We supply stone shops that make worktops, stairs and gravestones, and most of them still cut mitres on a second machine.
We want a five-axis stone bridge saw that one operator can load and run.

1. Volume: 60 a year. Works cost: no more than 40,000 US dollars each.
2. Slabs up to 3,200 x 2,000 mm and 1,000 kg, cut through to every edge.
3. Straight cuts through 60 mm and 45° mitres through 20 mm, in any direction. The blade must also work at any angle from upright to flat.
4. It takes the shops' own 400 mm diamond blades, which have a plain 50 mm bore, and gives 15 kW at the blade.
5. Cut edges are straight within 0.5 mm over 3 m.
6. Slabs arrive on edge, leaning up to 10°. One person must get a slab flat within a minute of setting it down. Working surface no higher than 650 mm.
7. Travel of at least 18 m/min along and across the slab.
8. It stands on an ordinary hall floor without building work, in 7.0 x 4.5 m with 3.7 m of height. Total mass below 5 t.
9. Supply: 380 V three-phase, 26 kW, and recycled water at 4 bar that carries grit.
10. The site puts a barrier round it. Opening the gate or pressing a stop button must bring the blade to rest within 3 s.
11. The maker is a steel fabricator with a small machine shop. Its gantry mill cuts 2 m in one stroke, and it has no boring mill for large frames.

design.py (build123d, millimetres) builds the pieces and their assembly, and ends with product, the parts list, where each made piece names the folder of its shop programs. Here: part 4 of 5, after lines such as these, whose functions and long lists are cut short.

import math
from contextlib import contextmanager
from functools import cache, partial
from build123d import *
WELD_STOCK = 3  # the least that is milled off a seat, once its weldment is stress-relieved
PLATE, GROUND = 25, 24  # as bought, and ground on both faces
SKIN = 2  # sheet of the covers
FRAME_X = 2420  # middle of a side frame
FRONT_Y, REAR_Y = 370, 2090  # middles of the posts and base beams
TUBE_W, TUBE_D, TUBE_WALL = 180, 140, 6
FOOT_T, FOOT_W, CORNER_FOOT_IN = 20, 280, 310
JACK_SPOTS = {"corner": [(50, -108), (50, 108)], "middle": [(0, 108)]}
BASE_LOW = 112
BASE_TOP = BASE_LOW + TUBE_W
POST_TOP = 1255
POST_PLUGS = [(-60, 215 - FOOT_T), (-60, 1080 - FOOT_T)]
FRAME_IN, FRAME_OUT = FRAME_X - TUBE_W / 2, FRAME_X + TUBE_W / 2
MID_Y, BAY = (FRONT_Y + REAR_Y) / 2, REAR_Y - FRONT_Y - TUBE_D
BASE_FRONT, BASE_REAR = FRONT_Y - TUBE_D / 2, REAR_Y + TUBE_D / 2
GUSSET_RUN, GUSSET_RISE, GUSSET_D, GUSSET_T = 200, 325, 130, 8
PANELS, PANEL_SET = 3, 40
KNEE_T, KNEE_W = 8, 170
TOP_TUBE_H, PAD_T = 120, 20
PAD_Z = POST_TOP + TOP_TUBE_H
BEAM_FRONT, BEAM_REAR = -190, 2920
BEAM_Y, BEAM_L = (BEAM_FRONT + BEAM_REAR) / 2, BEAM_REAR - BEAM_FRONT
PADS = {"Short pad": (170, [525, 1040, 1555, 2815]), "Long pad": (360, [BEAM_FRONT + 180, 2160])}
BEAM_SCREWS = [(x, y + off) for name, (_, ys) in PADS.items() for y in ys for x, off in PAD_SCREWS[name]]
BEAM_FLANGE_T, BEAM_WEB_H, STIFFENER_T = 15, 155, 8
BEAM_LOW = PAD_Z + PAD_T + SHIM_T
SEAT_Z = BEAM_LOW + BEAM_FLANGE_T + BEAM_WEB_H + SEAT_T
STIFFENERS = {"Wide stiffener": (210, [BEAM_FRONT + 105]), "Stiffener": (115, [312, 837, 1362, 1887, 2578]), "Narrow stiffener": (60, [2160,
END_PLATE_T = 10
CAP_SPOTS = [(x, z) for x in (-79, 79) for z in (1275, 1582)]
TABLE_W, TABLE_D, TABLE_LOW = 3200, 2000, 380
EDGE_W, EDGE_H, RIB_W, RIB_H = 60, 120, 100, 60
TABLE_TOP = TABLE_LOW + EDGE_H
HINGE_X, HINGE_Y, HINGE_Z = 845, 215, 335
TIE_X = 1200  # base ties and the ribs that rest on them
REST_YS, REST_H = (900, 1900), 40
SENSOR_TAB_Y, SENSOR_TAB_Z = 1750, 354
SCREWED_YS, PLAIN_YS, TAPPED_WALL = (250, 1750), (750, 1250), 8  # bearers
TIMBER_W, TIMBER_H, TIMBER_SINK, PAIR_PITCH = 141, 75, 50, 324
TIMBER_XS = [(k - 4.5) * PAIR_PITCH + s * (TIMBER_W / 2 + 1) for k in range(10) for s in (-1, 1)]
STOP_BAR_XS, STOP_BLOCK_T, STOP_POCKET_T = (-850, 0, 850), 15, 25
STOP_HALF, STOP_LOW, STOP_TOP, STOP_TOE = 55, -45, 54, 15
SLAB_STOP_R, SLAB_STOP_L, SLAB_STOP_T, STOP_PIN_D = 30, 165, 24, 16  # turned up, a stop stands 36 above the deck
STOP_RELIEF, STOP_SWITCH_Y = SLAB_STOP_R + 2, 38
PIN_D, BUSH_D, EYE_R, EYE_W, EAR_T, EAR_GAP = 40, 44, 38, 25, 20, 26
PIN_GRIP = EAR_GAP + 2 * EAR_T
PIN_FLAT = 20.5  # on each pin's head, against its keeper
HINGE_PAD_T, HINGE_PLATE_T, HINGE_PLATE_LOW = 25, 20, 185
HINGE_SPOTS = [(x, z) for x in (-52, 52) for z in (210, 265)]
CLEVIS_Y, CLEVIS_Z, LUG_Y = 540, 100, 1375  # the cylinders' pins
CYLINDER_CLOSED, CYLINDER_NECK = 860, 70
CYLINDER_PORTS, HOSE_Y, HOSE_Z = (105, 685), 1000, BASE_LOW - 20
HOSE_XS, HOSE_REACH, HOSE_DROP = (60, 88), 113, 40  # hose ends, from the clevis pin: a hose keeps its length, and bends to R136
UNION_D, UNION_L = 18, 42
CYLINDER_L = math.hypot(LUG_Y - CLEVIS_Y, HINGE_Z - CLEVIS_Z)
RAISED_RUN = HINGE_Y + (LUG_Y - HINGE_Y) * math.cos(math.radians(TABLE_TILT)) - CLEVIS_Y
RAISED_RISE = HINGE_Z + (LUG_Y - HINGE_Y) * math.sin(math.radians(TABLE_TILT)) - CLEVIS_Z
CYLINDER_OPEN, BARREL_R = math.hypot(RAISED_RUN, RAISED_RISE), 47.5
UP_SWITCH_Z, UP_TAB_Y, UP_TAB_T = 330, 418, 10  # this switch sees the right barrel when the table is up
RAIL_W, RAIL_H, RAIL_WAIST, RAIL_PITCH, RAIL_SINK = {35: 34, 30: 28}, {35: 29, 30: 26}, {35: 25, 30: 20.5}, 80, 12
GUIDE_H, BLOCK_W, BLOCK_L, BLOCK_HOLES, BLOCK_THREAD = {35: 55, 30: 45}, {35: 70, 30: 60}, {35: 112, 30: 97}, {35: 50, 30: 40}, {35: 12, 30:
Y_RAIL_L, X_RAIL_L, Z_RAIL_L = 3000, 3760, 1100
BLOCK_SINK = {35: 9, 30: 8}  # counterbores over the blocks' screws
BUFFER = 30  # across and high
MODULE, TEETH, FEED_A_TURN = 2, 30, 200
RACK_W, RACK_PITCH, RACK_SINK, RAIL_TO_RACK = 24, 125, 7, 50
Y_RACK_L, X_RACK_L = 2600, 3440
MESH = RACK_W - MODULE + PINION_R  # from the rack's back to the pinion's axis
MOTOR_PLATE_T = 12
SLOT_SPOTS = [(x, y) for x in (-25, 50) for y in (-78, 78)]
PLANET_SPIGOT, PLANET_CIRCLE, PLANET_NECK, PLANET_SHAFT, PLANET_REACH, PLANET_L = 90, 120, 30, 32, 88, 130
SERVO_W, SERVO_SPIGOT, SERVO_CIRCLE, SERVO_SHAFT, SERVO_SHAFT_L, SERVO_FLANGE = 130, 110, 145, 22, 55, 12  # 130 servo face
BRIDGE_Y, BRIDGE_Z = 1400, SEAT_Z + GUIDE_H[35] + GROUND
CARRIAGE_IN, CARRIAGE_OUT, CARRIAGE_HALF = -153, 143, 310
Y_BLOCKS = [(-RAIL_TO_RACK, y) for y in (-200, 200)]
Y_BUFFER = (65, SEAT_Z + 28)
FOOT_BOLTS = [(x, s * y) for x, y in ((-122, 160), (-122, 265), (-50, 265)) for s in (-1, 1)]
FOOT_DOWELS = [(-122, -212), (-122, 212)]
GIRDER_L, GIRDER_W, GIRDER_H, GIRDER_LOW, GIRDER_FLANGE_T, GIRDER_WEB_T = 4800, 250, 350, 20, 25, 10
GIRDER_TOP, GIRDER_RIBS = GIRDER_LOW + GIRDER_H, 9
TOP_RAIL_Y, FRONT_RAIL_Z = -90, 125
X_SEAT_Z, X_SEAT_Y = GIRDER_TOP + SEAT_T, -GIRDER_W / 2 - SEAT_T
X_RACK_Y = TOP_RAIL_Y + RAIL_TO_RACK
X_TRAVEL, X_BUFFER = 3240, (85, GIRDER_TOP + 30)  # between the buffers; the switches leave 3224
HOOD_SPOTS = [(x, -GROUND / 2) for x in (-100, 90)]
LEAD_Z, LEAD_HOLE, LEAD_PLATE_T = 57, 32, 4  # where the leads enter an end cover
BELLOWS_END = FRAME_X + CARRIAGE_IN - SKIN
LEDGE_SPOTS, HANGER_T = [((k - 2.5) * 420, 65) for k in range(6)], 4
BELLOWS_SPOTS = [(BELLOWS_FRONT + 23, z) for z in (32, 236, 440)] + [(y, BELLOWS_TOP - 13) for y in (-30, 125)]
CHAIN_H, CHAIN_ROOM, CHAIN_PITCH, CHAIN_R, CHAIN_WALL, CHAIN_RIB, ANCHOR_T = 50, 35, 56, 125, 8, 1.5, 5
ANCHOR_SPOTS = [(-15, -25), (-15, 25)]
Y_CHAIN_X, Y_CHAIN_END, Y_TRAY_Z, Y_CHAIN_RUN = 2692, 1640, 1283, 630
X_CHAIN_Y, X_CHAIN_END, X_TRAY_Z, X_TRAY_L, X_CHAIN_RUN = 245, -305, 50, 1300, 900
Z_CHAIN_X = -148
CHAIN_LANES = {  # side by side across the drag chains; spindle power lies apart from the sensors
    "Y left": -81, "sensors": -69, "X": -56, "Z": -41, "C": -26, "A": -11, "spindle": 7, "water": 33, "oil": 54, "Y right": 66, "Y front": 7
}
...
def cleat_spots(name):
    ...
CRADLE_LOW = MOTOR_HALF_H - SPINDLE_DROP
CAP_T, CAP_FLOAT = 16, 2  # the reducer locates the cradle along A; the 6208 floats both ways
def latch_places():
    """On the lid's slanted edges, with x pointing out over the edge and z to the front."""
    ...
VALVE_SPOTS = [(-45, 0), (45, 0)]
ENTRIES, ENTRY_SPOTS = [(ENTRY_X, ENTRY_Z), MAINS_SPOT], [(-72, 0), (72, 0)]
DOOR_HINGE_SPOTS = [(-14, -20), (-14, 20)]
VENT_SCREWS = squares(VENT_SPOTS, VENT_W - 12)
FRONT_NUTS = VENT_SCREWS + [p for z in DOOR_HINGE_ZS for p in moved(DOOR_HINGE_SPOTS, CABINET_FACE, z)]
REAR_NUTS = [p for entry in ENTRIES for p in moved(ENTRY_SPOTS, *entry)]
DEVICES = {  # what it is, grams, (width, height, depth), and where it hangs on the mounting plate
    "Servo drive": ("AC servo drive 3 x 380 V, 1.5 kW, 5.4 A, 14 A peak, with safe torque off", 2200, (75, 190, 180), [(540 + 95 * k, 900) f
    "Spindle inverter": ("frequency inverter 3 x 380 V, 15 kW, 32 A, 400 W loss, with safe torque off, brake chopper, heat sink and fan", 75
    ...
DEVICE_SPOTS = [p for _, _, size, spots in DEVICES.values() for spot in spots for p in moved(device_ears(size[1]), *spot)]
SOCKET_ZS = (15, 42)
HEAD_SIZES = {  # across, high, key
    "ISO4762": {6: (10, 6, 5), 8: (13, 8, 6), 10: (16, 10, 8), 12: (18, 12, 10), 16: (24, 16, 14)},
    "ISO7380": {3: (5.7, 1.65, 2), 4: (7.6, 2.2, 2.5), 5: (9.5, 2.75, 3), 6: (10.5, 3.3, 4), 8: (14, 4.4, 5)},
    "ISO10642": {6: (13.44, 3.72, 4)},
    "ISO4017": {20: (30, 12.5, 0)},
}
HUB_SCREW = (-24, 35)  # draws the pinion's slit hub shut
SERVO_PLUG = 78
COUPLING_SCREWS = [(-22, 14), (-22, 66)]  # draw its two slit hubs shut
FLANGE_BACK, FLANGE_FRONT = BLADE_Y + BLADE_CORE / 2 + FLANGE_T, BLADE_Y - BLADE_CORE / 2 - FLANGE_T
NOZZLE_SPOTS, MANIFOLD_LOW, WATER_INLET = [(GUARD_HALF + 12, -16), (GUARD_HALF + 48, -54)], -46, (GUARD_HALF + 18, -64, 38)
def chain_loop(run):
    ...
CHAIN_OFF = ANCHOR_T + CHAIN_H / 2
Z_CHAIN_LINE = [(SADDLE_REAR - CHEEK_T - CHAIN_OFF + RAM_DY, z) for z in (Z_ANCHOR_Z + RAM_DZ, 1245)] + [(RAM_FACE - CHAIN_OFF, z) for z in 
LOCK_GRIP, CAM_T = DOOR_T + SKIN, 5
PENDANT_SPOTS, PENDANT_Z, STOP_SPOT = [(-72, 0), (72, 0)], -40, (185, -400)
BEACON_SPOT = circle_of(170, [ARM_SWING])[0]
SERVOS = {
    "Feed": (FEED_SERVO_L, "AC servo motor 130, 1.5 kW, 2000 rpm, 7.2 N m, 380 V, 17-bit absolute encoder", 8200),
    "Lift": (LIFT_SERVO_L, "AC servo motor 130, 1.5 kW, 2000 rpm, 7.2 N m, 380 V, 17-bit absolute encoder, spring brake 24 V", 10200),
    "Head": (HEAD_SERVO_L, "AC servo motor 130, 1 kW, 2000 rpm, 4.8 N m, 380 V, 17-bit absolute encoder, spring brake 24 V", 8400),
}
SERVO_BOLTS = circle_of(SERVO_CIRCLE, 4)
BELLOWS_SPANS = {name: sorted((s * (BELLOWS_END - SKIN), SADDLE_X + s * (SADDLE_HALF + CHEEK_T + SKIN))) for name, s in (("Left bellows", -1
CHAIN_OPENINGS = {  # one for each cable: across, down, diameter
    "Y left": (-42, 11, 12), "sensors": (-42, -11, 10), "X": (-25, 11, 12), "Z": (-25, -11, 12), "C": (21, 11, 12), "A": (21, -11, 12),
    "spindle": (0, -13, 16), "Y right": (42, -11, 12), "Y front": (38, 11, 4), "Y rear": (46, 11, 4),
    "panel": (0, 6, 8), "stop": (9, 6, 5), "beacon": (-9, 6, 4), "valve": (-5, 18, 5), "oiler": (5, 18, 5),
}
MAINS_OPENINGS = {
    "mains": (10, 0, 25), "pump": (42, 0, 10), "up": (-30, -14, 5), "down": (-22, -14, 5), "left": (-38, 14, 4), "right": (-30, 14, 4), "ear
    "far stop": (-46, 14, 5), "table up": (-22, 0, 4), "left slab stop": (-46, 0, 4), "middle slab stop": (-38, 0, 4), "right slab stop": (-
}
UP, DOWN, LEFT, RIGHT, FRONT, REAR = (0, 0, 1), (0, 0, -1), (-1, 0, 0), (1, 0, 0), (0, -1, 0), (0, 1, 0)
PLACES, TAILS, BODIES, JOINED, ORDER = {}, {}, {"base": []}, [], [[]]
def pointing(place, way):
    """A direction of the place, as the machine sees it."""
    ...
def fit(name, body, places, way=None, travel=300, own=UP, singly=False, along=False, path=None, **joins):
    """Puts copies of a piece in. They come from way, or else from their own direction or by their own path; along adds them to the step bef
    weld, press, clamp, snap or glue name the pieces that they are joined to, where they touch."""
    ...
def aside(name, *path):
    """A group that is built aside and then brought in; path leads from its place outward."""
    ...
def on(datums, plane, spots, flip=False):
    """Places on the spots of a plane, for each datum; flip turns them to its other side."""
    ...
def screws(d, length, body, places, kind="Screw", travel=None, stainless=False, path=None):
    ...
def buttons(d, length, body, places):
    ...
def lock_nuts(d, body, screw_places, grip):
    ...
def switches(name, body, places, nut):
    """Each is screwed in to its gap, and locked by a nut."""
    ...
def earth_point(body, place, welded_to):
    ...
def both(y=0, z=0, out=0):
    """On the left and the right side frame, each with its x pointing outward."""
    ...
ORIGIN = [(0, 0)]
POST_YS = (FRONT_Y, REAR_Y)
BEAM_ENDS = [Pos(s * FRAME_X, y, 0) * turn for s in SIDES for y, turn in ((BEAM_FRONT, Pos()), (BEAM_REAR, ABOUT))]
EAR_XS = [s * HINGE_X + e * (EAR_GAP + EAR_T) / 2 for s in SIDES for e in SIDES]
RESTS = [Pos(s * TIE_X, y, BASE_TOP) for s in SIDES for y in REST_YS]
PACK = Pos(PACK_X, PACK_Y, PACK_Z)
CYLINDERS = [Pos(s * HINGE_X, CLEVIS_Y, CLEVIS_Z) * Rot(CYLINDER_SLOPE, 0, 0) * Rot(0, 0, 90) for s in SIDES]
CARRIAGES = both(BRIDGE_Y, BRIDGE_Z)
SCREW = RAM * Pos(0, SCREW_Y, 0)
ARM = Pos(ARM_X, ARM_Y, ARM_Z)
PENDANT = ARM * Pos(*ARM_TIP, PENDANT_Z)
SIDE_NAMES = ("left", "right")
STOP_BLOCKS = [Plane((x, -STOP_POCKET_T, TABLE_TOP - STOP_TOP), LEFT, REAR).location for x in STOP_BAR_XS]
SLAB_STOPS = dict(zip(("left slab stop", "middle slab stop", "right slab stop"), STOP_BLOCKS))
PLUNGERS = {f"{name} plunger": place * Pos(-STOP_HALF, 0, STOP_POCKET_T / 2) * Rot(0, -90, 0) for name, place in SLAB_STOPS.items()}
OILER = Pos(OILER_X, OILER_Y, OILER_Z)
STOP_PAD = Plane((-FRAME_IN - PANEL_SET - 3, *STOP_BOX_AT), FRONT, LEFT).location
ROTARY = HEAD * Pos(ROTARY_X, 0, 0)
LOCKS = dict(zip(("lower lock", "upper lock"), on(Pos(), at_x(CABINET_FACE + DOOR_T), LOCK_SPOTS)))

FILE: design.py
def pin_places(y, z):
    return [Pos(s * HINGE_X - PIN_GRIP / 2, y, z) * Plane.YZ.location for s in SIDES]


def pin_keepers(body, y, z, welded_to):
    fit("Pin keeper", body, [p * Pos(0, PIN_FLAT + 5.5, -8) for p in pin_places(y, z)], LEFT, 60, weld=welded_to)


def weld_frame():
    corners, middles = [p for y in POST_YS for p in both(y)], [Pos(0, y, 0) for y in POST_YS]
    mid_z = BASE_LOW + TUBE_W / 2
    fit("Base beam", "base", Pos(0, FRONT_Y, mid_z))
    fit("Sill", "base", [Pos(s * TIE_X, MID_Y, mid_z) for s in SIDES], weld="Base beam")
    fit("Base beam", "base", Pos(0, REAR_Y, mid_z))
    fit("Post", "base", [p * Pos(0, 0, FOOT_T) * ABOUT for p in corners], own=LEFT, weld="Base beam")
    fit("Sill", "base", both(MID_Y, mid_z), own=RIGHT, weld="Post")
    fit("Leg", "base", [p * Pos(-TUBE_W, 0, FOOT_T) for p in corners] + [p * Pos(0, 0, FOOT_T) for p in middles], FRONT, weld="Base beam")
    fit("Corner foot", "base", corners, own=RIGHT, travel=500, weld="Post, Leg")
    fit("Middle foot", "base", middles, FRONT, weld="Leg")
    fit("Gusset", "base", [p * Pos(-TUBE_W / 2, s * (GUSSET_D - GUSSET_T) / 2, BASE_TOP) for p in corners for s in SIDES], own=LEFT, weld="Post, Base beam")
    slope = Rot(0, -math.degrees(math.atan2(GUSSET_RISE, GUSSET_RUN)), 0)
    fit("Gusset strip", "base", [p * Pos(-TUBE_W / 2 - GUSSET_RUN, 0, BASE_TOP) * slope for p in corners], weld="Gusset")
    fit("Top tube", "base", [Pos(s * FRAME_X, BASE_REAR, POST_TOP + TOP_TUBE_H / 2) for s in SIDES], weld="Post")
    panels = [p for k in range(PANELS) for p in both(MID_Y + (k - 1) * BAY / PANELS, BASE_TOP, PANEL_SET - TUBE_W / 2)]
    fit("Side panel", "base", panels, own=RIGHT, singly=True, weld="Sill, Top tube")
    fit("Knee plate", "base", [Pos(s * FRAME_X + e * (KNEE_W - KNEE_T) / 2, BASE_REAR, 0) for s in SIDES for e in SIDES], REAR, weld="Post")
    fit("Knee strip", "base", [Pos(s * FRAME_X, BASE_REAR, 0) for s in SIDES], REAR, 800, weld="Knee plate")
    for name, (_, ys) in PADS.items():
        fit(name, "base", [Pos(s * FRAME_X, y, PAD_Z) for y in ys for s in SIDES], weld="Top tube, Knee plate")
    fit("Hinge pad", "base", [Pos(s * HINGE_X, BASE_FRONT, 0) for s in SIDES], FRONT, weld="Base beam")
    fit("Clevis plate", "base", [Pos(x, CLEVIS_Y, CLEVIS_Z) for x in EAR_XS], REAR, weld="Base beam")
    pin_keepers("base", CLEVIS_Y, CLEVIS_Z, "Clevis plate")
    for side, s in zip(SIDE_NAMES, SIDES):
        with aside(f"{side} hose bracket", (0, 0, -20), (0, 300, 0)):
            fit("Hose bracket", "base", Pos(s * HINGE_X, CLEVIS_Y - HOSE_REACH - UNION_L / 2, CLEVIS_Z - HOSE_DROP), weld="Base beam")
            fit("Bulkhead union", "base", on(PLACES["Hose bracket"][-1], at_y(UNION_L / 2), [(x, 0) for x in HOSE_XS]), travel=60, weld="Hose bracket")
    fit("Up switch tab", "base", Pos(HINGE_X, UP_TAB_Y, UP_SWITCH_Z), weld="Base beam")
    fit("Rest block", "base", RESTS, weld="Sill")
    fit("Sensor tab", "base", [Pos(s * TIE_X, SENSOR_TAB_Y, SENSOR_TAB_Z) * ABOUT for s in SIDES], weld="Sill")
    fit("Hose strap", "base", [Pos(x, HOSE_Y, 0) for x in (TIE_X, FRAME_X)], DOWN, 60, weld="Sill")
    fit("Y chain tray", "base", Pos(FRAME_OUT, Y_CHAIN_END, Y_TRAY_Z), RIGHT, weld="Top tube")
    fit("Cabinet rail", "base", [Pos(FRAME_OUT, 0, z) for z in sorted({z for _, z in CABINET_BOLTS})], RIGHT, weld="Post")
    fit("Cabinet bracket", "base", [Pos(FRAME_OUT, y, CABINET_LOW - 25) for y in CABINET_BRACKET_YS], RIGHT, weld="Sill")
    fit("Pack shelf", "base", PACK, RIGHT, weld="Sill")
    fit("Oiler shelf", "base", OILER, RIGHT, weld="Cabinet rail")
    fit("Stop box pad", "base", STOP_PAD, weld="Side panel")
    fit("Pendant bracket", "base", Pos(FRAME_OUT, ARM_Y, POST_TOP + TOP_TUBE_H / 2), RIGHT, weld="Top tube")
    fit("Pendant post", "base", Pos(ARM_X, ARM_Y, ARM_LOW), RIGHT, weld="Pendant bracket")
    earth_point("base", on(Pos(), at_x(CABINET_BACK), [(CABINET_REAR + 60, CABINET_BOLTS[0][1])])[0] * Rot(0, 0, 90), "Cabinet rail")
    for kind, feet in (("corner", corners), ("middle", middles)):
        for foot in feet:
            jacks = [p * Rot(0, 0, 30) for p in on(foot, at_z(FOOT_T), JACK_SPOTS[kind])]
            fit("Nut M20", "base", jacks, travel=30)
            screws(20, 55, "base", [p * Pos(0, 0, 55 - FOOT_T) for p in jacks], "Jack screw", 42)  # they lift it by up to 17
    low, high = POST_PLUGS
    for post, spots in zip(PLACES["Post"], ([low, high], [high], [high], [low])):  # sills and a knee close the other holes
        fit("Hole plug", "base", on(post, at_y(-TUBE_D / 2), spots), travel=30, snap="Post")


def fit_side_beams():
    """Each is milled on its own, and levelled on shims that are ground to the gaps measured under it."""
    web_z = BEAM_LOW + BEAM_FLANGE_T
    for k, (side, s) in enumerate(zip(SIDE_NAMES, SIDES)):
        for shim, pad in (("Short shim", "Short pad"), ("Long shim", "Long pad")):
            fit(shim, "base", [Pos(s * FRAME_X, y, PAD_Z + PAD_T) for y in PADS[pad][1]])
        with aside(f"{side} beam", (0, 0, 500)):
            fit("Beam flange", "base", Pos(s * FRAME_X, BEAM_Y, BEAM_LOW))
            fit("Beam web", "base", both(BEAM_Y, web_z)[k], weld="Beam flange")
            fit("Beam seat", "base", both(BEAM_Y, SEAT_Z)[k], weld="Beam web")
            fit("Short beam seat", "base", both(BEAM_Y, SEAT_Z)[k], weld="Beam web, Beam seat")
            for name, (_, ys) in STIFFENERS.items():
                places = [both(y, web_z)[k] * turn * Pos((TUBE_W - STIFFENER_T) / 2, 0, 0) for y in ys for turn in (Pos(), ABOUT)]
                fit(name, "base", places, own=RIGHT, weld="Beam flange, Beam seat, Short beam seat")
            for y, way in ((BEAM_FRONT - END_PLATE_T / 2, FRONT), (BEAM_REAR + END_PLATE_T / 2, REAR)):
                fit("Beam end plate", "base", both(y)[k], way, weld="Beam flange, Beam seat, Short beam seat")
        for e in SIDES:  # in from the beam's side, then down
            spots = [p for p in BEAM_SCREWS if p[0] * e > 0]
            screws(12, 35, "base", on(Pos(s * FRAME_X, 0, 0), at_z(web_z), spots), path=[(0, 0, 50), (e * 150, 0, 0)])


def pins(body, y, z):
    places = pin_places(y, z)
    fit("Pivot pin", body, places, LEFT, 90)
    fit("Pin circlip", body, [p * Pos(0, 0, CLIP_AT) for p in places], RIGHT, 30, snap="Pivot pin")

def fit_table():
    brackets = [Pos(s * HINGE_X, BASE_FRONT - HINGE_PAD_T, 0) for s in SIDES]
    for side, s, place in zip(SIDE_NAMES, SIDES, brackets):
        with aside(f"{side} hinge bracket", (0, -300, 0)):
            fit("Hinge plate", "base", place)
            fit("Hinge lug", "base", Pos(s * HINGE_X, HINGE_Y, HINGE_Z), FRONT, weld="Hinge plate")
            fit("Hinge bush", "base", Pos(s * HINGE_X - EYE_W / 2, HINGE_Y, HINGE_Z) * Plane.YZ.location, press="Hinge lug")
    screws(12, 40, "base", on(brackets, at_y(-HINGE_PLATE_T), HINGE_SPOTS))
    fit("Nut M20", "base", [p * Pos(0, 0, REST_H) for p in RESTS])
    screws(20, 60, "base", [p * Pos(0, 0, TABLE_LOW - BASE_TOP - HEAD_SIZES["ISO4017"][20][1]) for p in RESTS], "Jack screw")
    sensing = TABLE_LOW - SWITCH_GAP
    switches("table down", "base", [Pos(s * TIE_X, SENSOR_TAB_Y, sensing) * OVER for s in SIDES], Pos(0, 0, sensing - SENSOR_TAB_Z) * OVER)
    sensing = CLEVIS_Y + ((UP_SWITCH_Z - CLEVIS_Z) * RAISED_RUN - BARREL_R * CYLINDER_OPEN) / RAISED_RISE - SWITCH_GAP - 1
    switches("table up", "base", on(Pos(), at_y(sensing), [(HINGE_X, UP_SWITCH_Z)]), Pos(0, 0, sensing - UP_TAB_Y))
    for side, place in zip(SIDE_NAMES, CYLINDERS):
        with aside(f"{side} cylinder", (0, 0, 500)):
            fit("Cylinder barrel", f"{side} barrel", place)
            fit("Cylinder rod", f"{side} rod", place * Pos(CYLINDER_L - CYLINDER_CLOSED, 0, 0), along=True)
            for part, x in (("barrel", 0), ("rod", CYLINDER_L)):
                fit("Hinge bush", f"{side} {part}", on(place, at_y(EYE_W / 2), [(x, 0)]), travel=60, press=f"Cylinder {part}")
    pins("base", CLEVIS_Y, CLEVIS_Z)
    with aside("table frame", (0, 0, 1500)):
        middle = Pos(0, TABLE_D / 2, TABLE_LOW)
        fit("Table long edge", "table", middle * Pos(0, -TABLE_D / 2, 0))
        fit("Table short edge", "table", [middle * Rot(0, 0, 90 * s) * Pos(0, -TABLE_W / 2, 0) for s in SIDES], weld="Table long edge")
        fit("Table long edge", "table", middle * ABOUT * Pos(0, -TABLE_D / 2, 0))
        fit("Table rib", "table", [middle * Pos(x, 0, RIB_H / 2) for x in (-TIE_X, -HINGE_X, 0, HINGE_X, TIE_X)], weld="Table long edge")
        for name, ys in (("Tapped bearer", SCREWED_YS), ("Plain bearer", PLAIN_YS)):
            fit(name, "table", [Pos(0, y, (TABLE_LOW + RIB_H + TABLE_TOP) / 2) for y in ys], weld="Table rib, Table short edge")
        fit("Table ear", "table", [Pos(x, y, HINGE_Z) for y in (HINGE_Y, LUG_Y) for x in EAR_XS], DOWN, weld="Table rib")
        for y in (HINGE_Y, LUG_Y):
            pin_keepers("table", y, HINGE_Z, "Table ear")
        fit("Stop pocket", "table", STOP_BLOCKS, FRONT, weld="Table long edge")
        fit("Stop bar block", "table", STOP_BLOCKS, FRONT, weld="Stop pocket")
    for (name, place), (plunger, seat) in zip(SLAB_STOPS.items(), PLUNGERS.items()):
        fit("Slab stop", name, place * Pos(0, 0, (STOP_POCKET_T - SLAB_STOP_T) / 2), UP)
        fit("Stop pin", "table", place * Pos(0, 0, -STOP_BLOCK_T), FRONT, 60, press="Stop bar block")
        fit("Index plunger", "table", seat, travel=60)
        fit("Plunger pin", plunger, seat, along=True)
    switches("slab stops", "table", [p * Pos(0, STOP_SWITCH_Y, STOP_RELIEF - STOP_HALF) for p in PLUNGERS.values()], Pos(0, 0, STOP_HALF - STOP_RELIEF) * Rot(0, 0, 30))
    pins("table", HINGE_Y, HINGE_Z)
    pins("table", LUG_Y, HINGE_Z)
    fit("Timber", "table", [Pos(x, TABLE_D / 2, TABLE_TOP) * (ABOUT if x < 0 else Pos()) for x in TIMBER_XS], travel=1300)
    fit("Timber washer", "table", [Pos(x, y, TABLE_TOP + TIMBER_H - TIMBER_SINK) for x in TIMBER_SCREW_XS for y in SCREWED_YS], travel=50)
    screws(8, 35, "table", on(PLACES["Timber washer"], at_z(2), ORIGIN), stainless=True)


def rails(axis, size, length, body, places):
    fit(f"{axis} rail", body, places)
    screws(8, 30, body, on(places, at_z(RAIL_H[size] - RAIL_SINK), [(x, 0) for x in row_of(length, RAIL_PITCH)]))


def racks(axis, length, body, places):
    fit(f"{axis} rack", body, places)
    screws(6, 30, body, on(places, at_z(RACK_W - RACK_SINK), rack_spots(length)))


def fit_y_guides():
    along_y = Rot(0, 0, 90)
    rails("Y", 35, Y_RAIL_L, "base", [p * along_y for p in both(BEAM_Y, SEAT_Z, -RAIL_TO_RACK)])
    racks("Y", Y_RACK_L, "base", both(BEAM_Y, SEAT_Z))
    fit("Y block", "bridge", [p * along_y for x, y in Y_BLOCKS[::-1] for p in both(BRIDGE_Y + y, SEAT_Z, x)], FRONT, 2000, singly=True)
    for side, place in zip(SIDE_NAMES, CARRIAGES):
        with aside(f"{side} carriage", (0, 0, 300)):
            fit("End carriage", "bridge", place)
            fit("Stop dog", "bridge", [place * Pos(Y_BUFFER[0], s * (CARRIAGE_HALF - 20), -GROUND - 45) for s in SIDES], DOWN, weld="End carriage")
            fit("Pinion guard", "bridge", place, DOWN, weld="End carriage")
            fit("Lead plate", "bridge", Pos((place * Pos(MESH, 0, LEAD_Z)).position) * at_y(CARRIAGE_HALF - 1).location, UP, weld="End carriage")
            fit(f"{side.title()} grommet", "bridge", PLACES["Lead plate"][-1], travel=30, snap="Lead plate")
            if side == "right":
                fit("Y chain arm", "bridge", place, DOWN)
                screws(8, 20, "bridge", on(place, at_z(-GROUND - 4), ARM_SPOTS, True))
    screws(8, 25, "bridge", on(CARRIAGES, at_z(-BLOCK_SINK[35]), squares(Y_BLOCKS, BLOCK_HOLES[35])))
    spots = [(s * (FRAME_X + Y_BUFFER[0]), Y_BUFFER[1]) for s in SIDES]
    fit("Buffer", "base", on(Pos(), at_y(BEAM_FRONT), spots, True) + on(Pos(), at_y(BEAM_REAR), spots), travel=60)
    caps = [p * Pos(0, -END_PLATE_T, 0) for p in BEAM_ENDS]
    fit("Beam cap", "base", caps, own=FRONT)
    buttons(6, 10, "base", on(caps, at_y(-SKIN), CAP_SPOTS))


def fit_reducer(kind, place, first, bodies):
    fit(f"{kind} reducer", bodies[0], place)
    fit(f"{kind} reducer output", bodies[1], first[0], along=True)
    fit(f"{kind} reducer input", bodies[2], first[1], along=True)


def fit_servo(kind, body, rotor, place, plug):
    """plug: the way its plug points, in degrees about its shaft."""
    fit(f"{kind} servo", body, place * Rot(0, 0, plug), travel=100)
    fit(f"{kind} rotor", rotor, place, along=True)
    screws(8, 25, body, on(place, at_z(SERVO_FLANGE), SERVO_BOLTS))
    PLUGS[rotor] = (body, place * Rot(0, 0, plug) * Pos(SERVO_PLUG, 0, SERVOS[kind][0] - 18))


PLUGS = {}


def geared_drive(name, kind, body, out, place, plug, pinion=None, turn=0):
    """Motor plate, planetary reducer and servo; a pinion is lowered beside its rack and pushed into mesh."""
    flange = place * Pos(0, 0, MOTOR_PLATE_T)
    face, shaft = flange * Pos(0, 0, PLANET_L), flange * Rot(0, 0, turn)
    with aside(f"{name} drive", *([tuple(6 * v for v in pointing(place, RIGHT))] if pinion else []), (0, 0, 500)):
        fit("Motor plate", body, place)
        fit_reducer(kind, flange, (shaft, face), (body, out, f"{name} rotor"))
        screws(8, 25, body, on(place, Plane.XY, circle_of(PLANET_CIRCLE, 4), True))
        if pinion:
            fit(pinion, out, shaft * Pos(0, 0, -PLANET_REACH), DOWN, clamp=f"{kind} reducer output")
            screws(8, 25, out, on(PLACES[pinion][-1], at_y(-8), [HUB_SCREW]))
    screws(8, 25, body, on(place, at_z(MOTOR_PLATE_T), SLOT_SPOTS))
    fit_servo(kind, body, f"{name} rotor", face, plug)


def bearing(name, turning, standing, place, way):
    fit(f"{name} inner ring", turning, place, way)
    fit(f"{name} outer ring", standing, place, along=True)


def weld_girder():
    half = GIRDER_W / 2
    fit("Girder flange", "bridge", BRIDGE * Pos(0, 0, GIRDER_LOW))
    fit("Front web", "bridge", BRIDGE * Pos(0, GIRDER_WEB_T - half, 0), weld="Girder flange")
    ribs = [BRIDGE * Pos((k / (GIRDER_RIBS - 1) - 0.5) * (GIRDER_L - 30), 0, GIRDER_LOW + GIRDER_H / 2) for k in range(GIRDER_RIBS)]
    fit("Girder rib", "bridge", ribs, REAR, weld="Front web")
    fit("Girder flange", "bridge", BRIDGE * Pos(0, 0, GIRDER_TOP - GIRDER_FLANGE_T))
    fit("Rear web", "bridge", BRIDGE * Pos(0, half, 0), REAR, weld="Girder flange")
    fit("Bridge foot", "bridge", CARRIAGES, DOWN, weld="Girder flange")
    fit("Top seat", "bridge", BRIDGE * Pos(0, 0, X_SEAT_Z), weld="Girder flange")
    fit("Right top seat", "bridge", BRIDGE * Pos(0, 0, X_SEAT_Z), weld="Girder flange, Top seat")
    fit("Front seat", "bridge", X_RAILS[1], weld="Front web")
    fit("Right front seat", "bridge", X_RAILS[1], weld="Front web, Front seat")
    fit("Buffer post", "bridge", BUFFER_POSTS, weld="Girder flange")
    fit("X chain tray", "bridge", [BRIDGE * Pos(SADDLE_X + X_CHAIN_END + k * X_TRAY_L, 0, X_TRAY_Z) for k in (-1, 0, 1)], REAR, singly=True, weld="Rear web")


X_RAILS = [BRIDGE * Pos(0, TOP_RAIL_Y, X_SEAT_Z), BRIDGE * at_y(X_SEAT_Y).location * Pos(0, FRONT_RAIL_Z)]
BUFFER_POSTS = [BRIDGE * Pos(s * (X_TRAVEL / 2 + SADDLE_HALF + CHEEK_T + BUFFER), *X_BUFFER) * turn for s, turn in zip(SIDES, (ABOUT, Pos()))]


def bellows_frame(body, datum, x, s):
    """On a wall at x that looks toward s."""
    fit("Bellows frame", body, datum * Pos(x + s * SKIN / 2, 0, 0), (s, 0, 0), 60)
    buttons(4, 8, body, on(datum, at_x(x + s * SKIN), BELLOWS_SPOTS, s < 0))


def fit_saddle():
    rails("X", 35, X_RAIL_L, "bridge", X_RAILS)
    racks("X", X_RACK_L, "bridge", [BRIDGE * Pos(X_PINION_X, X_RACK_Y, X_SEAT_Z) * Rot(0, 0, 90)])
    fit("X block", "saddle", [p * Pos(SADDLE_X + s * X_BLOCK_X, 0, 0) for s in SIDES for p in X_RAILS], RIGHT, 2600, singly=True)
    fit("Buffer", "bridge", on(BUFFER_POSTS, Plane.YZ, ORIGIN, True), travel=60)
    for side, s in zip(SIDE_NAMES, SIDES):
        with aside(f"{side} ledge", (0, -300, 0)):
            fit("Ledge", "bridge", BRIDGE * Pos(s * BELLOWS_END / 2, 0, 0))
            fit("Ledge hanger", "bridge", on(PLACES["Ledge"][-1], at_y(-GIRDER_W / 2), LEDGE_SPOTS), UP, weld="Ledge")
    buttons(6, 12, "bridge", on(PLACES["Ledge hanger"], at_z(HANGER_T), ORIGIN))
    with aside("saddle", (0, 0, WELD_STOCK + 0.5), (0, -WELD_STOCK - 1, 0), (0, 0, 700)):
        fit("Saddle plate", "saddle", SADDLE)
        fit("Saddle deck", "saddle", SADDLE, REAR, weld="Saddle plate")
        for s in SIDES:
            fit("Saddle cheek", "saddle", SADDLE * Pos(s * (SADDLE_HALF + CHEEK_T / 2), 0, 0), (s, 0, 0), weld="Saddle plate, Saddle deck")
            fit("Cheek strap", "saddle", SADDLE * Pos(s * (SADDLE_HALF + CHEEK_T + STRAP_T / 2), PLATE_BACK + STRAP_L / 2, SADDLE_TOP - STRAP_H), (s, 0, 0), weld="Saddle cheek")
        fit("Saddle wall", "saddle", SADDLE, REAR, weld="Saddle deck, Saddle cheek")
        fit("X chain arm", "saddle", SADDLE, LEFT, weld="Saddle cheek")
        fit("Z block", "saddle", [p * Rot(0, 0, 90) for p in on(SADDLE, at_y(SADDLE_FACE - GUIDE_H[30]), Z_BLOCKS, True)], FRONT)
        for spot in Z_BLOCKS:
            screws(8, 25, "saddle", on(SADDLE, at_y(SADDLE_BACK - BLOCK_SINK[30]), squares([spot], BLOCK_HOLES[30]), True))
        for s in SIDES:
            bellows_frame("saddle", SADDLE, s * (SADDLE_HALF + CHEEK_T), s)
    screws(8, 25, "saddle", on(SADDLE, at_z(SADDLE_DECK - BLOCK_SINK[35]), squares(TOP_BLOCKS, BLOCK_HOLES[35])))
    screws(8, 25, "saddle", on(SADDLE, at_y(SADDLE_FACE + BLOCK_SINK[35]), squares(FRONT_BLOCKS, BLOCK_HOLES[35])))


def build_lift_screw():
    upper, lower = SCREW * Pos(0, 0, FIXED_Z), SCREW * Pos(0, 0, FLOATING_Z) * Rot(0, 180, 0)
    fit("Ball screw", "lift screw", SCREW)
    fit("Ball nut", "saddle", SCREW * Pos(0, 0, NUT_Z), along=True)
    fit("Nut housing", "saddle", SCREW * Pos(0, 0, NUT_Z), DOWN, 650)
    screws(8, 30, "saddle", on(SCREW, at_z(NUT_Z + 14), circle_of(78, NUT_ANGLES)))
    for name, place in (("upper", upper), ("lower", lower)):
        with aside(f"{name} housing", tuple(200 * v for v in pointing(place, UP))):
            fit("Bearing housing", "ram", place)
            fit("Buffer", "ram", on(place, Plane.XY, [(s * Z_BUFFER_X, 0) for s in SIDES], True))
            if name == "upper":
                for z in (THREAD_TOP, THREAD_TOP + 16):
                    bearing("Thrust bearing", "lift screw", "ram", SCREW * Pos(0, 0, z), UP)
                fit("Bearing retainer", "ram", upper * Pos(0, 0, HOUSING_H))
                screws(8, 30, "ram", on(upper, at_z(HOUSING_H + RETAINER_T), RETAINER_SPOTS))
            else:
                bearing("Tail bearing", "lift screw", "ram", SCREW * Pos(0, 0, THREAD_LOW - 16), DOWN)
    fit("Screw circlip", "lift screw", SCREW * Pos(0, 0, THREAD_LOW - 17.5), DOWN)
    fit("Bearing spacer", "lift screw", SCREW * Pos(0, 0, THREAD_TOP + 32))
    fit("Lock nut", "lift screw", SCREW * Pos(0, 0, THREAD_TOP + 48))
    fit("Coupling", "lift screw", SCREW * Pos(0, 0, THREAD_TOP + 72), clamp="Ball screw, Lift reducer output")


def fit_ram():
    seats = [p * Rot(0, 0, 90) for p in on(RAM, at_y(Z_SEAT_Y), [(s * Z_RAIL_X, Z_RAIL_MID) for s in SIDES], True)]
    swivel = RAM * Pos(0, 0, GROUND)
    with aside("ram", (0, 0, 1300)):
        fit("Ram plate", "ram", RAM)
        fit("Ram shelf", "ram", RAM, FRONT, weld="Ram plate")
        fit("Ram rib", "ram", [RAM * Pos(s * (RAM_HALF - 16), 0, 0) for s in SIDES], FRONT, weld="Ram plate, Ram shelf")
        fit("Ram seat", "ram", seats, weld="Ram plate")
        fit("Housing pad", "ram", [RAM * Pos(0, RAM_BACK, z) for z in HOUSING_ZS], REAR, weld="Ram plate")
        fit("Switch cam", "ram", RAM * Pos(SWITCH_CAM[0], RAM_BACK + SWITCH_CAM_D / 2, SWITCH_CAM[1] - HOUSING_H), REAR, weld="Ram plate")
        fit("Motor horn", "ram", [RAM * Pos(s * SLOT_SPOTS[-1][1], 0, 0) for s in SIDES], REAR, weld="Ram plate")
        fit("Stand-off", "ram", [p for s in SIDES for p in on(RAM, at_x(s * (COVER_HALF - SKIN)), STAND_OFFS, s < 0)], weld="Ram seat")
        rails("Z", 30, Z_RAIL_L, "ram", seats)
        fit("Housing dowel", "ram", on(PLACES["Housing pad"], at_y(HOUSING_PAD_T + 12), HOUSING_DOWELS), REAR, 50, press="Housing pad")
        with aside("lift screw", (0, 300, 0)):
            build_lift_screw()
        screws(10, 80, "ram", on(PLACES["Bearing housing"], at_y(HOUSING_FOOT + HOUSING_D - HOUSING_SINK), HOUSING_BOLTS, True))
        geared_drive("Z", "Lift", "ram", "lift screw", SCREW * Pos(0, 0, HORN_TOP) * Rot(0, 0, 90), 90, turn=-90)
        screws(8, 25, "lift screw", on(PLACES["Coupling"], at_y(8), COUPLING_SCREWS, True))
        face = swivel * Pos(0, C_MOTOR_Y, C_MOTOR_Z)
        with aside("swivel unit", (0, 0, 100), (0, -400, 0)):
            fit_reducer("Swivel", swivel, (swivel, face), ("ram", "fork", "C rotor"))
            fit("Swivel seal", "ram", swivel * Pos(0, 0, -29), DOWN, press="Swivel reducer")
        screws(10, 40, "ram", on(swivel, at_z(22), circle_of(C_CIRCLE, C_ANGLES)))
        fit_servo("Head", "ram", "C rotor", face, 180)
    screws(10, 45, "saddle", on(SADDLE, at_y(PLATE_BACK), moved(NUT_BOLTS, 0, NUT_Z - RAM_DZ), True))
    sensing = RAM_BACK + SWITCH_CAM_D + SWITCH_GAP - RAM_DY
    switches("Z", "saddle", on(SADDLE, at_y(sensing), Z_SWITCHES, True), Pos(0, 0, PLATE_BACK - sensing))


def side_box(name, band, end):
    s, front, rear, _ = BOXES[name]
    with aside(f"{name} box", (s * 400, 0, 0)):
        fit(band, "fork", HEAD)
        fit("Box cleat", "fork", [HEAD * Pos(s * (FORK_HALF + 6), 0, z) for z in cleat_heights(name)], (-s, 0, 0), weld=band)
        fit(end, "fork", HEAD * Pos(0, front + SKIN / 2, 0), FRONT, weld=band)
        fit(end, "fork", HEAD * Pos(0, rear - SKIN / 2, 0), REAR, weld=band)
    screws(6, 35, "fork", on(HEAD, at_x(s * FORK_IN), cleat_spots(name), s > 0))


def fit_head():
    with aside("fork", (0, 0, -400)):
        fit("Fork top", "fork", HEAD)
        fit("Splash skirt", "fork", HEAD * Pos(0, C_Y - A_Y, FORK_TOP), weld="Fork top")
        fit("Left fork cheek", "fork", HEAD, LEFT, weld="Fork top")
        fit("Right fork cheek", "fork", HEAD, RIGHT, weld="Fork top")
        fit("Stop post", "fork", on(HEAD, at_x(-FORK_IN), circle_of(2 * A_STOP_R, A_STOP_ANGLES)), REAR, weld="Left fork cheek")
        fit("Fork front", "fork", HEAD, FRONT, weld="Fork top, Left fork cheek, Right fork cheek")
    screws(12, 40, "fork", on(HEAD, at_z(FORK_TOP - GROUND), moved(circle_of(C_OUT_CIRCLE, 8), 0, C_Y - A_Y), True))
    with aside("cradle", (0, 0, -500)):
        fit("Cradle plate", "cradle", HEAD)
        fit("Left cradle cheek", "cradle", HEAD, LEFT, weld="Cradle plate")
        fit("Right cradle cheek", "cradle", HEAD, RIGHT, weld="Cradle plate")
        screws(12, 20, "cradle", on(HEAD, at_x(CRADLE_LEFT - PLATE), circle_of(2 * A_STOP_R, [A_STOP_AT]), True))
        fit("Saw motor", "cradle", GUARD, DOWN)
        fit("Spindle", "spindle", GUARD, along=True)
        fit("Dowel", "cradle", on(HEAD, at_z(CRADLE_LOW + GROUND - 40), MOTOR_DOWELS), press="Cradle plate")
        screws(12, 40, "cradle", on(HEAD, at_z(CRADLE_LOW + GROUND), MOTOR_BOLTS))
    tilt = HEAD * at_x(FORK_SEAT).location
    with aside("tilt unit", (300, 0, 0)):
        fit_reducer("Tilt", tilt, (tilt, tilt * Pos(0, 0, A_MOTOR_X)), ("fork", "cradle", "A rotor"))
        fit("Tilt seal", "fork", tilt * Pos(0, 0, -GROUND), LEFT, press="Tilt reducer")
    screws(10, 40, "fork", on(tilt, at_z(22), circle_of(A_CIRCLE, 12)))
    screws(12, 40, "cradle", on(HEAD, at_x(CRADLE_RIGHT), circle_of(A_OUT_CIRCLE, A_OUT_ANGLES), True))
    fit_servo("Head", "fork", "A rotor", tilt * Pos(0, 0, A_MOTOR_X), 90)
    trunnion, cap = (on(HEAD, at_x(x), ORIGIN, True)[0] for x in (TRUNNION_X, -FORK_SEAT))
    fit("Trunnion", "cradle", trunnion)
    screws(10, 30, "cradle", on(trunnion, at_z(15), circle_of(TRUNNION_CIRCLE, 4)))
    bearing("Tilt bearing", "cradle", "fork", cap * Pos(0, 0, -18), LEFT)
    fit("Pin circlip", "cradle", cap, LEFT, 30, snap="Trunnion")
    with aside("bearing cap", (-200, 0, 0)):
        fit("Bearing cap", "fork", cap)
        fit("Cap plug", "fork", cap * Pos(0, 0, CAP_T - 8), press="Bearing cap")
    screws(8, 30, "fork", on(cap, at_z(CAP_T), circle_of(CAP_CIRCLE, range(30, 360, 60))))
    side_box("left", "Bearing box band", "Bearing box end")
    side_box("right", "Servo box band", "Servo box end")
    fit("Water union", "cradle", ROTARY, REAR)
    fit("Water union stem", "fork", ROTARY, along=True)
    screws(6, 16, "cradle", on(ROTARY, at_z(CRADLE_LOW + GROUND + 5), ROTARY_SPOTS))


def bolted(places, grip):
    buttons(5, 16, "cradle", places)
    lock_nuts(5, "cradle", places, grip)


def fit_guard():
    with aside("guard", (0, -300, 0)):
        fit("Guard back", "cradle", GUARD)
        fit("Guard rim", "cradle", GUARD, FRONT, weld="Guard back")
        fit("Knob lug", "cradle", [GUARD * Pos(x, 5 - GUARD_D, z) * (ABOUT if x < 0 else Pos()) for x, z in KNOB_SPOTS], FRONT, weld="Guard rim")
        fit("Latch keeper", "cradle", [GUARD * p for p in latch_places()], own=RIGHT, weld="Guard rim")
    buttons(8, 20, "cradle", on(GUARD, at_y(-GUARD_BACK_T), circle_of(NOSE_CIRCLE, 4)))
    fit("Blade flange", "spindle", on(GUARD, at_y(BLADE_Y + BLADE_CORE / 2), ORIGIN, True), FRONT)
    fit("Blade", "spindle", on(GUARD, at_y(BLADE_Y), ORIGIN))
    fit("Outer flange", "spindle", on(GUARD, at_y(BLADE_Y - BLADE_CORE / 2), ORIGIN))
    fit("Arbor nut", "spindle", on(GUARD, at_y(FLANGE_FRONT), ORIGIN))
    hanger = GUARD * Pos(-GUARD_HALF, 0, 0)
    fit("Flap hanger", "cradle", hanger, LEFT)
    bolted(on(hanger, at_x(-GUARD_T), HANGER_SPOTS, True), 2 * GUARD_T)
    fit("Splash flap", "cradle", hanger * Pos(-GUARD_T - 4, 0, 0), LEFT)
    fit("Flap washer", "cradle", on(hanger, at_x(-GUARD_T - 4), FLAP_SPOTS, True))
    bolted(on(PLACES["Flap washer"], at_z(1), ORIGIN), GUARD_T + 5)
    fit("Water manifold", "cradle", GUARD, RIGHT)
    bolted(on(GUARD, at_x(GUARD_HALF + 4), MANIFOLD_SPOTS), GUARD_T + 4)
    for x, y in NOZZLE_SPOTS:  # each is aimed at its side of the blade's rim
        fit("Nozzle", "cradle", GUARD * Pos(x, y, MANIFOLD_LOW) * Rot(0, 0, math.degrees(math.atan2(y - BLADE_Y, x - BLADE_D / 2 + 10))), DOWN)
    with aside("lid", (0, -300, 0)):
        fit("Guard lid", "cradle", GUARD)
        fit("Lid pin", "cradle", on(GUARD, at_y(-GUARD_D), [(s * LID_PIN_X, KNOB_SPOTS[0][1]) for s in SIDES], True), weld="Guard lid")
        fit("Hub rim", "cradle", GUARD * Pos(0, LID_Y, 0), FRONT, weld="Guard lid")
        fit("Hub face", "cradle", GUARD * Pos(0, LID_Y - HUB_D, 0), FRONT, weld="Hub rim")
        fit("Lid rib", "cradle", [GUARD * Pos(s * (HUB_LINE[0][0] + 1), LID_Y, -32) * Rot(0, 68 * s - 90, 0) for s in SIDES], FRONT, weld="Guard lid")
    latches = [GUARD * p for p in latch_places()]
    fit("Latch", "cradle", latches, path=[(HOOK_ROOT + 1, 0, 0), (0, 0, 60)])
    buttons(3, 4, "cradle", on(latches, at_z(1), LATCH_SPOTS))
    fit("Knob", "cradle", on(GUARD, at_y(LID_Y), KNOB_SPOTS))


def rack_drive(name, body, place, pinion, from_middle, plug, watched):
    geared_drive(name, "Feed", body, f"{name} pinion", place, plug, pinion, from_middle * 360 / FEED_A_TURN)
    if watched:
        drop = GUIDE_H[35] + GROUND - RACK_W - SWITCH_GAP
        switches(name, body, on(place, at_z(-drop), SWITCH_SPOTS), Pos(0, 0, drop))


def fit_bridge():
    fit("Foot shim", "bridge", CARRIAGES)
    with aside("bridge", (0, 0, 1500)):
        weld_girder()
        fit_saddle()
        fit_ram()
        fit_head()
        fit_guard()
    screws(16, 40, "bridge", on(CARRIAGES, at_z(GIRDER_LOW), FOOT_BOLTS))
    fit("Dowel", "bridge", on(CARRIAGES[1], at_z(GIRDER_LOW - 40), FOOT_DOWELS), press="Bridge foot")  # the master side only: the left foot's clearance holes take up the span
    for side, s, place in zip(SIDE_NAMES, SIDES, CARRIAGES):
        rack_drive(f"Y {side}", "bridge", place * Pos(MESH, 0, 0), "Y pinion", s * (BRIDGE_Y - BEAM_Y), 90 * s, s > 0)
    rack_drive("X", "saddle", SADDLE * Pos(X_PINION_X, X_RACK_Y + MESH, SADDLE_DECK) * Rot(0, 0, 90), "X pinion", -SADDLE_X, 90, True)
    fit("Sensor box", "saddle", SADDLE * Pos(*SENSOR_BOX_AT, DECK_TOP))
    screws(6, 16, "saddle", on(PLACES["Sensor box"], at_z(3), SENSOR_BOX_SPOTS))
    on_web = [BRIDGE * Plane((x, GIRDER_W / 2, z), LEFT, REAR).location for x, z in WEB_DISTRIBUTORS]
    for body, places in (("bridge", on_web), ("saddle", [SADDLE * Pos(*DECK_DISTRIBUTOR, DECK_TOP)])):
        fit("Oil distributor", body, places, travel=60)
        screws(6, 30, body, on(places, at_z(20), DISTRIBUTOR_SPOTS))


def panel_nut(body, place):
    fit("Panel nut", body, place * Pos(0, 0, -SKIN) * OVER, travel=40)


def build_door():
    front, rear, low, top = DOOR_FRAME
    inside, half = CABINET_FACE + DOOR_T - SKIN, DOOR_TUBE / 2
    fit("Cabinet door", "door", Pos())
    fit("Door rail", "door", [Pos(inside - half, 0, z) for z in (low + half, top - half)], LEFT, weld="Cabinet door")
    fit("Door stile", "door", [Pos(inside - half, y, 0) for y in (front + half, rear - half)], LEFT, weld="Cabinet door, Door rail")
    for place in on(Pos(), at_y(BASE_FRONT), [(CABINET_FACE, z) for z in DOOR_HINGE_ZS]):
        fit("Door leaf", "door", place, weld="Cabinet door")
        fit("Door hinge", "base", place, along=True)
    earth_point("door", on(Pos(), at_x(inside), [(front + 110, low + 70)], True)[0], "Cabinet door")
    fit("Door seal", "door", Pos(inside, 0, 0), LEFT, glue="Cabinet door")
    fit("Isolator handle", "door", on(Pos(), at_x(inside + SKIN), [ISOLATOR_SPOT]))
    panel_nut("door", PLACES["Isolator handle"][0])
    for name, place in LOCKS.items():
        fit("Door lock", "door", place)
        fit("Lock insert", name, place, along=True)
        panel_nut("door", place)
        fit("Lock cam", name, place * Pos(0, 0, -LOCK_GRIP), LEFT)
        buttons(5, 8, name, place * Pos(0, 0, -LOCK_GRIP - CAM_T) * OVER)

def fit_cabinet():
    here, rim = Pos(), CABINET_FACE + SEAL_RIM_T / 2
    with aside("cabinet", (600, 0, 0)):
        fit("Cabinet shell", "base", here)
        fit("Plate spacer", "base", on(here, at_x(CABINET_BACK + SKIN), PLATE_STUDS), travel=60, weld="Cabinet shell")
        fit("Clinch nut", "base", on(here, at_y(BASE_FRONT + SKIN), FRONT_NUTS, True) + on(here, at_y(CABINET_REAR - SKIN), REAR_NUTS), travel=20, press="Cabinet shell")
        fit("Cabinet end", "base", Pos(0, 0, CABINET_LOW), DOWN, weld="Cabinet shell")
        fit("Cabinet end", "base", Pos(0, 0, CABINET_TOP - SKIN), weld="Cabinet shell")
        fit("Seal upright", "base", [Pos(rim, y + s * SEAL_RIM_W / 2, CABINET_LOW) for s, y in zip(SIDES, (OPENING_FRONT, OPENING_REAR))], RIGHT, weld="Cabinet shell")
        fit("Seal rail", "base", [Pos(rim, (OPENING_FRONT + OPENING_REAR) / 2, z) for z in (CABINET_LOW, CABINET_TOP - SEAL_RIM_W)], RIGHT, weld="Cabinet end, Seal upright")
        earth_point("base", Pos(CABINET_FACE - 110, 540, CABINET_LOW + SKIN), "Cabinet end")
    buttons(8, 12, "base", on(here, at_x(CABINET_BACK + SKIN), CABINET_BOLTS))  # it stands on its brackets meanwhile
    fit("Mounting plate", "base", Pos(BACKPLATE_X, 0, 0), RIGHT, 400)
    fit("Nut M8", "base", on(here, at_x(BACKPLATE_X), PLATE_STUDS), travel=30)
    for name, (_, _, _, spots) in DEVICES.items():
        fit(name, "base", on(here, at_x(BACKPLATE_X), spots), travel=400)
    buttons(5, 8, "base", on(here, at_x(BACKPLATE_X + 2), DEVICE_SPOTS))
    for name, spot in zip(("Outlet filter", "Filter fan"), VENT_SPOTS):
        fit(name, "base", on(here, at_y(BASE_FRONT), [spot]))
    buttons(4, 12, "base", on(here, at_y(BASE_FRONT - 6), VENT_SCREWS))
    for name, spot in zip(("Power lamp", "Fault lamp"), LAMP_SPOTS):
        fit(name, "base", on(here, at_y(BASE_FRONT), [spot]))
        panel_nut("base", PLACES[name][0])
    fit("Gate socket", "base", on(here, at_y(CABINET_REAR), [GATE_SPOT], True))
    panel_nut("base", PLACES["Gate socket"][0])
    fit("Cable entry", "base", on(here, at_y(CABINET_REAR), ENTRIES, True))
    buttons(4, 12, "base", on(PLACES["Cable entry"], at_z(6), ENTRY_SPOTS))
    for name, place in zip(("Chain grommet", "Mains grommet"), PLACES["Cable entry"]):
        fit(name, "base", place, press="Cable entry")
    with aside("door", (0, -16, 0), (400, 0, 0)):
        build_door()
    buttons(4, 10, "base", on(PLACES["Door hinge"], at_z(3), DOOR_HINGE_SPOTS))
    fit("Power pack", "base", PACK, RIGHT, 500)
    screws(8, 16, "base", on(PACK, at_z(5), PACK_SPOTS))
    fit("Water valve", "base", on(here, at_x(CABINET_BACK), [(VALVE_Y, CABINET_BOLTS[-1][1])]))
    buttons(6, 10, "base", on(PLACES["Water valve"], at_z(3), VALVE_SPOTS))
    fit("Strainer", "base", Pos((PLACES["Water valve"][0] * Pos(0, -45, 55)).position), DOWN, 60)
    fit("Oiler", "base", OILER, RIGHT)
    buttons(6, 10, "base", on(OILER, at_z(3), OILER_SPOTS))
    fit("Pendant arm", "base", ARM)
    screws(6, 16, "base", on(ARM, at_x(ARM_TUBE / 2 + 8), [(0, z) for z in SOCKET_ZS]))
    fit("Beacon", "base", ARM * Pos(*BEACON_SPOT, 200))
    fit("Pendant", "base", PENDANT, DOWN)
    screws(6, 16, "base", on(PENDANT, at_z(6), PENDANT_SPOTS))
    fit("Stop button", "base", on(PENDANT, at_y(-55), [STOP_SPOT]))
    fit("Stop box", "base", STOP_PAD * Pos(0, 0, STOP_PAD_T))
    buttons(6, 10, "base", on(PLACES["Stop box"], at_z(3), STOP_BOX_SPOTS))
    fit("Stop button", "base", on(PLACES["Stop box"], at_z(STOP_BOX_D), ORIGIN))


def drag_chain(axis, body, ends, plane, corners, sides, sheets=(0, 0)):
    """ends: the bodies of its two anchors; sides: on which side of the chain each lies; sheets: how thick a sheet each is bolted through."""
    for end, side, sheet, (a, b) in zip(ends, sides, sheets, ((corners[0], corners[1]), (corners[-1], corners[-2]))):
        run = (plane.from_local_coords(b) - plane.from_local_coords(a)).normalized()
        inward = plane.z_dir.cross(run) * side
        place = Plane(plane.from_local_coords(a) - inward * CHAIN_OFF, run, inward).location
        fit(f"{axis} chain anchor", end, place, travel=40)
        heads = on(place, at_z(ANCHOR_T), ANCHOR_SPOTS)
        screws(6, 20 if sheet else 12, end, heads, "Sunk screw")
        if sheet:
            lock_nuts(6, end, heads, ANCHOR_T + sheet)
    fit(f"{axis} chain", body, plane.location, pointing(place, RIGHT), 120, snap=f"{axis} chain anchor")


Y_CHAIN = Plane((Y_CHAIN_X, Y_CHAIN_END, Y_TRAY_Z + CHAIN_OFF), FRONT, LEFT)
X_CHAIN = Plane((SADDLE * Pos(X_CHAIN_END, X_CHAIN_Y, X_TRAY_Z + CHAIN_OFF)).position, LEFT, REAR)
Z_CHAIN = Plane(RAM * at_x(Z_CHAIN_X).location)


def fit_covers():
    drag_chain("Y", "base", ("base", "bridge"), Y_CHAIN, chain_loop(Y_CHAIN_RUN), (1, -1), (4, 4))
    drag_chain("X", "bridge", ("bridge", "saddle"), X_CHAIN, chain_loop(X_CHAIN_RUN), (1, -1), (3, 4))
    drag_chain("Z", "ram", ("saddle", "ram"), Z_CHAIN, Z_CHAIN_LINE, (1, 1))
    with aside("slide cover", (0, -600, 0)):
        fit("Slide cover front", "ram", RAM)
        for s in SIDES:
            fit("Slide cover side", "ram", RAM * Pos(s * (COVER_HALF - SKIN / 2), 0, 0), (s, 0, 0), weld="Slide cover front")
    buttons(6, 12, "ram", [p * Pos(0, 0, SKIN) for p in PLACES["Stand-off"]])
    for side, s, place in zip(("Left", "Right"), SIDES, CARRIAGES):
        with aside(f"{side.lower()} end cover", (0, 0, 800)):
            fit(f"{side} hood", "bridge", Pos(place.position))
            fit(f"{side} hood front", "bridge", Pos(place.position), FRONT, weld=f"{side} hood")
            fit("Hood back", "bridge", place * Pos(0, s * (CARRIAGE_HALF + SKIN / 2), 0), REAR, weld=f"{side} hood")
            fit("Hood wall", "bridge", BRIDGE * Pos(s * (BELLOWS_END + SKIN / 2), 0, 0), (-s, 0, 0), weld=f"{side} hood, {side} hood front, Hood back")
            fit("Clinch nut", "bridge", on(BRIDGE, at_x(s * (BELLOWS_END + SKIN)), BELLOWS_SPOTS, s < 0), travel=20, press="Hood wall")
        buttons(6, 12, "bridge", [p for e in SIDES for p in on(place, at_y(e * (CARRIAGE_HALF + SKIN)), HOOD_SPOTS, e > 0)])
        bellows_frame("bridge", BRIDGE, s * BELLOWS_END, -s)
    for name, (start, _) in BELLOWS_SPANS.items():
        fit(name, "bridge", BRIDGE * Pos(start, 0, 0), travel=700, glue="Bellows frame")  # self-adhesive hook-and-loop tape, which peels open for service


weld_frame()
fit_side_beams()
fit_table()
fit_y_guides()
fit_bridge()
fit_cabinet()
fit_covers()


# Cables and hoses. The lift motor's lead and the end of the water hose lie in the open
# Hose ends and clips, the ties at the chains' ends, and the oil lines' branches on the saddle are left out

CABLES = []
POWER, SIGNAL, EARTH, WATER, OIL = "black rubber", "grey plastic", "green plastic", "orange plastic", "white plastic"


def leg(body, *corners, datum=Pos(), radius=None):
    return [(body, (datum * Pos(*c)).position, radius) for c in corners]


def lay(d, finish, corners):
    """A cable along the corners, bent round each at four diameters, or as widely as its legs allow."""
    ways = [b[1] - a[1] for a, b in zip(corners, corners[1:])]
    through = [(*corners[0][:2], ways[0])]
    for k, ((body, corner, radius), come, go) in enumerate(zip(corners[1:], ways, ways[1:])):
        room = min(come.length * (0.49 if k else 0.95), go.length * (0.49 if k < len(ways) - 2 else 0.95))
        come, go, turn = come.normalized(), go.normalized(), math.radians(come.get_angle(go))
        setback = min((radius or 4 * d) * math.tan(turn / 2), room)
        if setback > 1:
            through.append((body, corner - come * setback, come))
        if radius:
            through.append((body, corner + (go - come).normalized() * setback * math.tan(turn / 4), come + go))
        through.append((body, corner + go * setback, go))
    through.append((*corners[-1][:2], ways[-1]))
    CABLES.append({"d": d, "finish": finish, "through": [[body, [round(v, 1) for v in p], [round(v, 3) for v in way.normalized()]] for body, p, way in through]})


def terminal(name, row, pin, number=0):
    """From a terminal of a unit in the cabinet to the wiring space behind the door; row 1 is the upper."""
    _, _, (width, height, depth), spots = DEVICES[name]
    y, z = spots[number][0] + row_of(width, 14)[pin], spots[number][1] + row * (height / 2 - 6)
    return leg("base", (BACKPLATE_X + depth - 14, y, z), (CABINET_FACE - 30, y, z))


def to_entry(start, x, z):
    """On from the wiring space, through a cable entry in the cabinet's rear wall."""
    turn = start[-1][1]
    return start + leg("base", (turn.X, turn.Y, z), (x, min(turn.Y + 220, CABINET_REAR - 50), z))


def opening(name):
    """Where a cable passes the cabinet's rear wall: x, z."""
    (x, z), (across, down, _) = (ENTRIES[0], CHAIN_OPENINGS[name]) if name in CHAIN_OPENINGS else (ENTRIES[1], MAINS_OPENINGS[name])
    return x + across, z - down


def plug(rotor, reach=55):
    body, place = PLUGS[f"{rotor} rotor"]
    return leg(body, (reach, 0, 0), (0, 0, 0), datum=place)


def in_chain(plane, corners, ends, across):
    return [leg(ends[k // 2], (*c, across), datum=plane.location, radius=CHAIN_R if k in (1, 2) else None)[0] for k, c in enumerate(corners)]


RISER_Y, TRAY_RUN_Z = BRIDGE_Y + 430, X_CHAIN.origin.Z


def to_bridge(start, lane):
    """From a terminal through the Y chain, to where the cables rise behind the right end cover."""
    a = CHAIN_LANES[lane]
    x, low = Y_CHAIN_X + a, Y_CHAIN.origin.Z
    if lane in CHAIN_OPENINGS:
        out, z = opening(lane)
        start = to_entry(start, out, z) + leg("base", (out, CABINET_REAR + 70, z), (x, Y_CHAIN_END + 130, z), (x, Y_CHAIN_END + 130, low))
    return start + in_chain(Y_CHAIN, chain_loop(Y_CHAIN_RUN), ("base", "bridge"), -a) + leg("bridge", (x, RISER_Y + a, low + 2 * CHAIN_R))


def to_tray(start, lane, y):
    a = CHAIN_LANES[lane]
    return to_bridge(start, lane) + leg("bridge", (Y_CHAIN_X + a, RISER_Y + a, TRAY_RUN_Z), (2220, RISER_Y + a, TRAY_RUN_Z), (1970, y, TRAY_RUN_Z))


def along_bridge(lane, x):
    """Through the X chain, to under the notch in the saddle's deck."""
    chain = in_chain(X_CHAIN, chain_loop(X_CHAIN_RUN), ("bridge", "saddle"), CHAIN_LANES[lane])
    return chain + leg("saddle", (x, chain[-1][1].Y, chain[-1][1].Z))


def to_saddle(start, lane, x):
    return to_tray(start, lane, X_CHAIN.origin.Y + CHAIN_LANES[lane]) + along_bridge(lane, x)


def to_ram(start, lane):
    """On through the Z chain, and a little way down the ram."""
    chain = in_chain(Z_CHAIN, Z_CHAIN_LINE, ("saddle", "ram"), CHAIN_LANES[lane])
    first, last = chain[0][1], chain[-1][1]
    return to_saddle(start, lane, first.X) + leg("saddle", first - Vector(0, 0, 34)) + chain[1:] + leg("ram", last - Vector(0, 0, 80))


def through_swivel(start, lane, x, y, low):
    """On down through the bore of the C reducer, to that height above the A axis."""
    return to_ram(start, lane) + leg("ram", (x, y, 800), (x, y, 110), datum=RAM) + leg("fork", (x, y, -28), (x, y, A_Z + low - RAM_Z), datum=RAM)
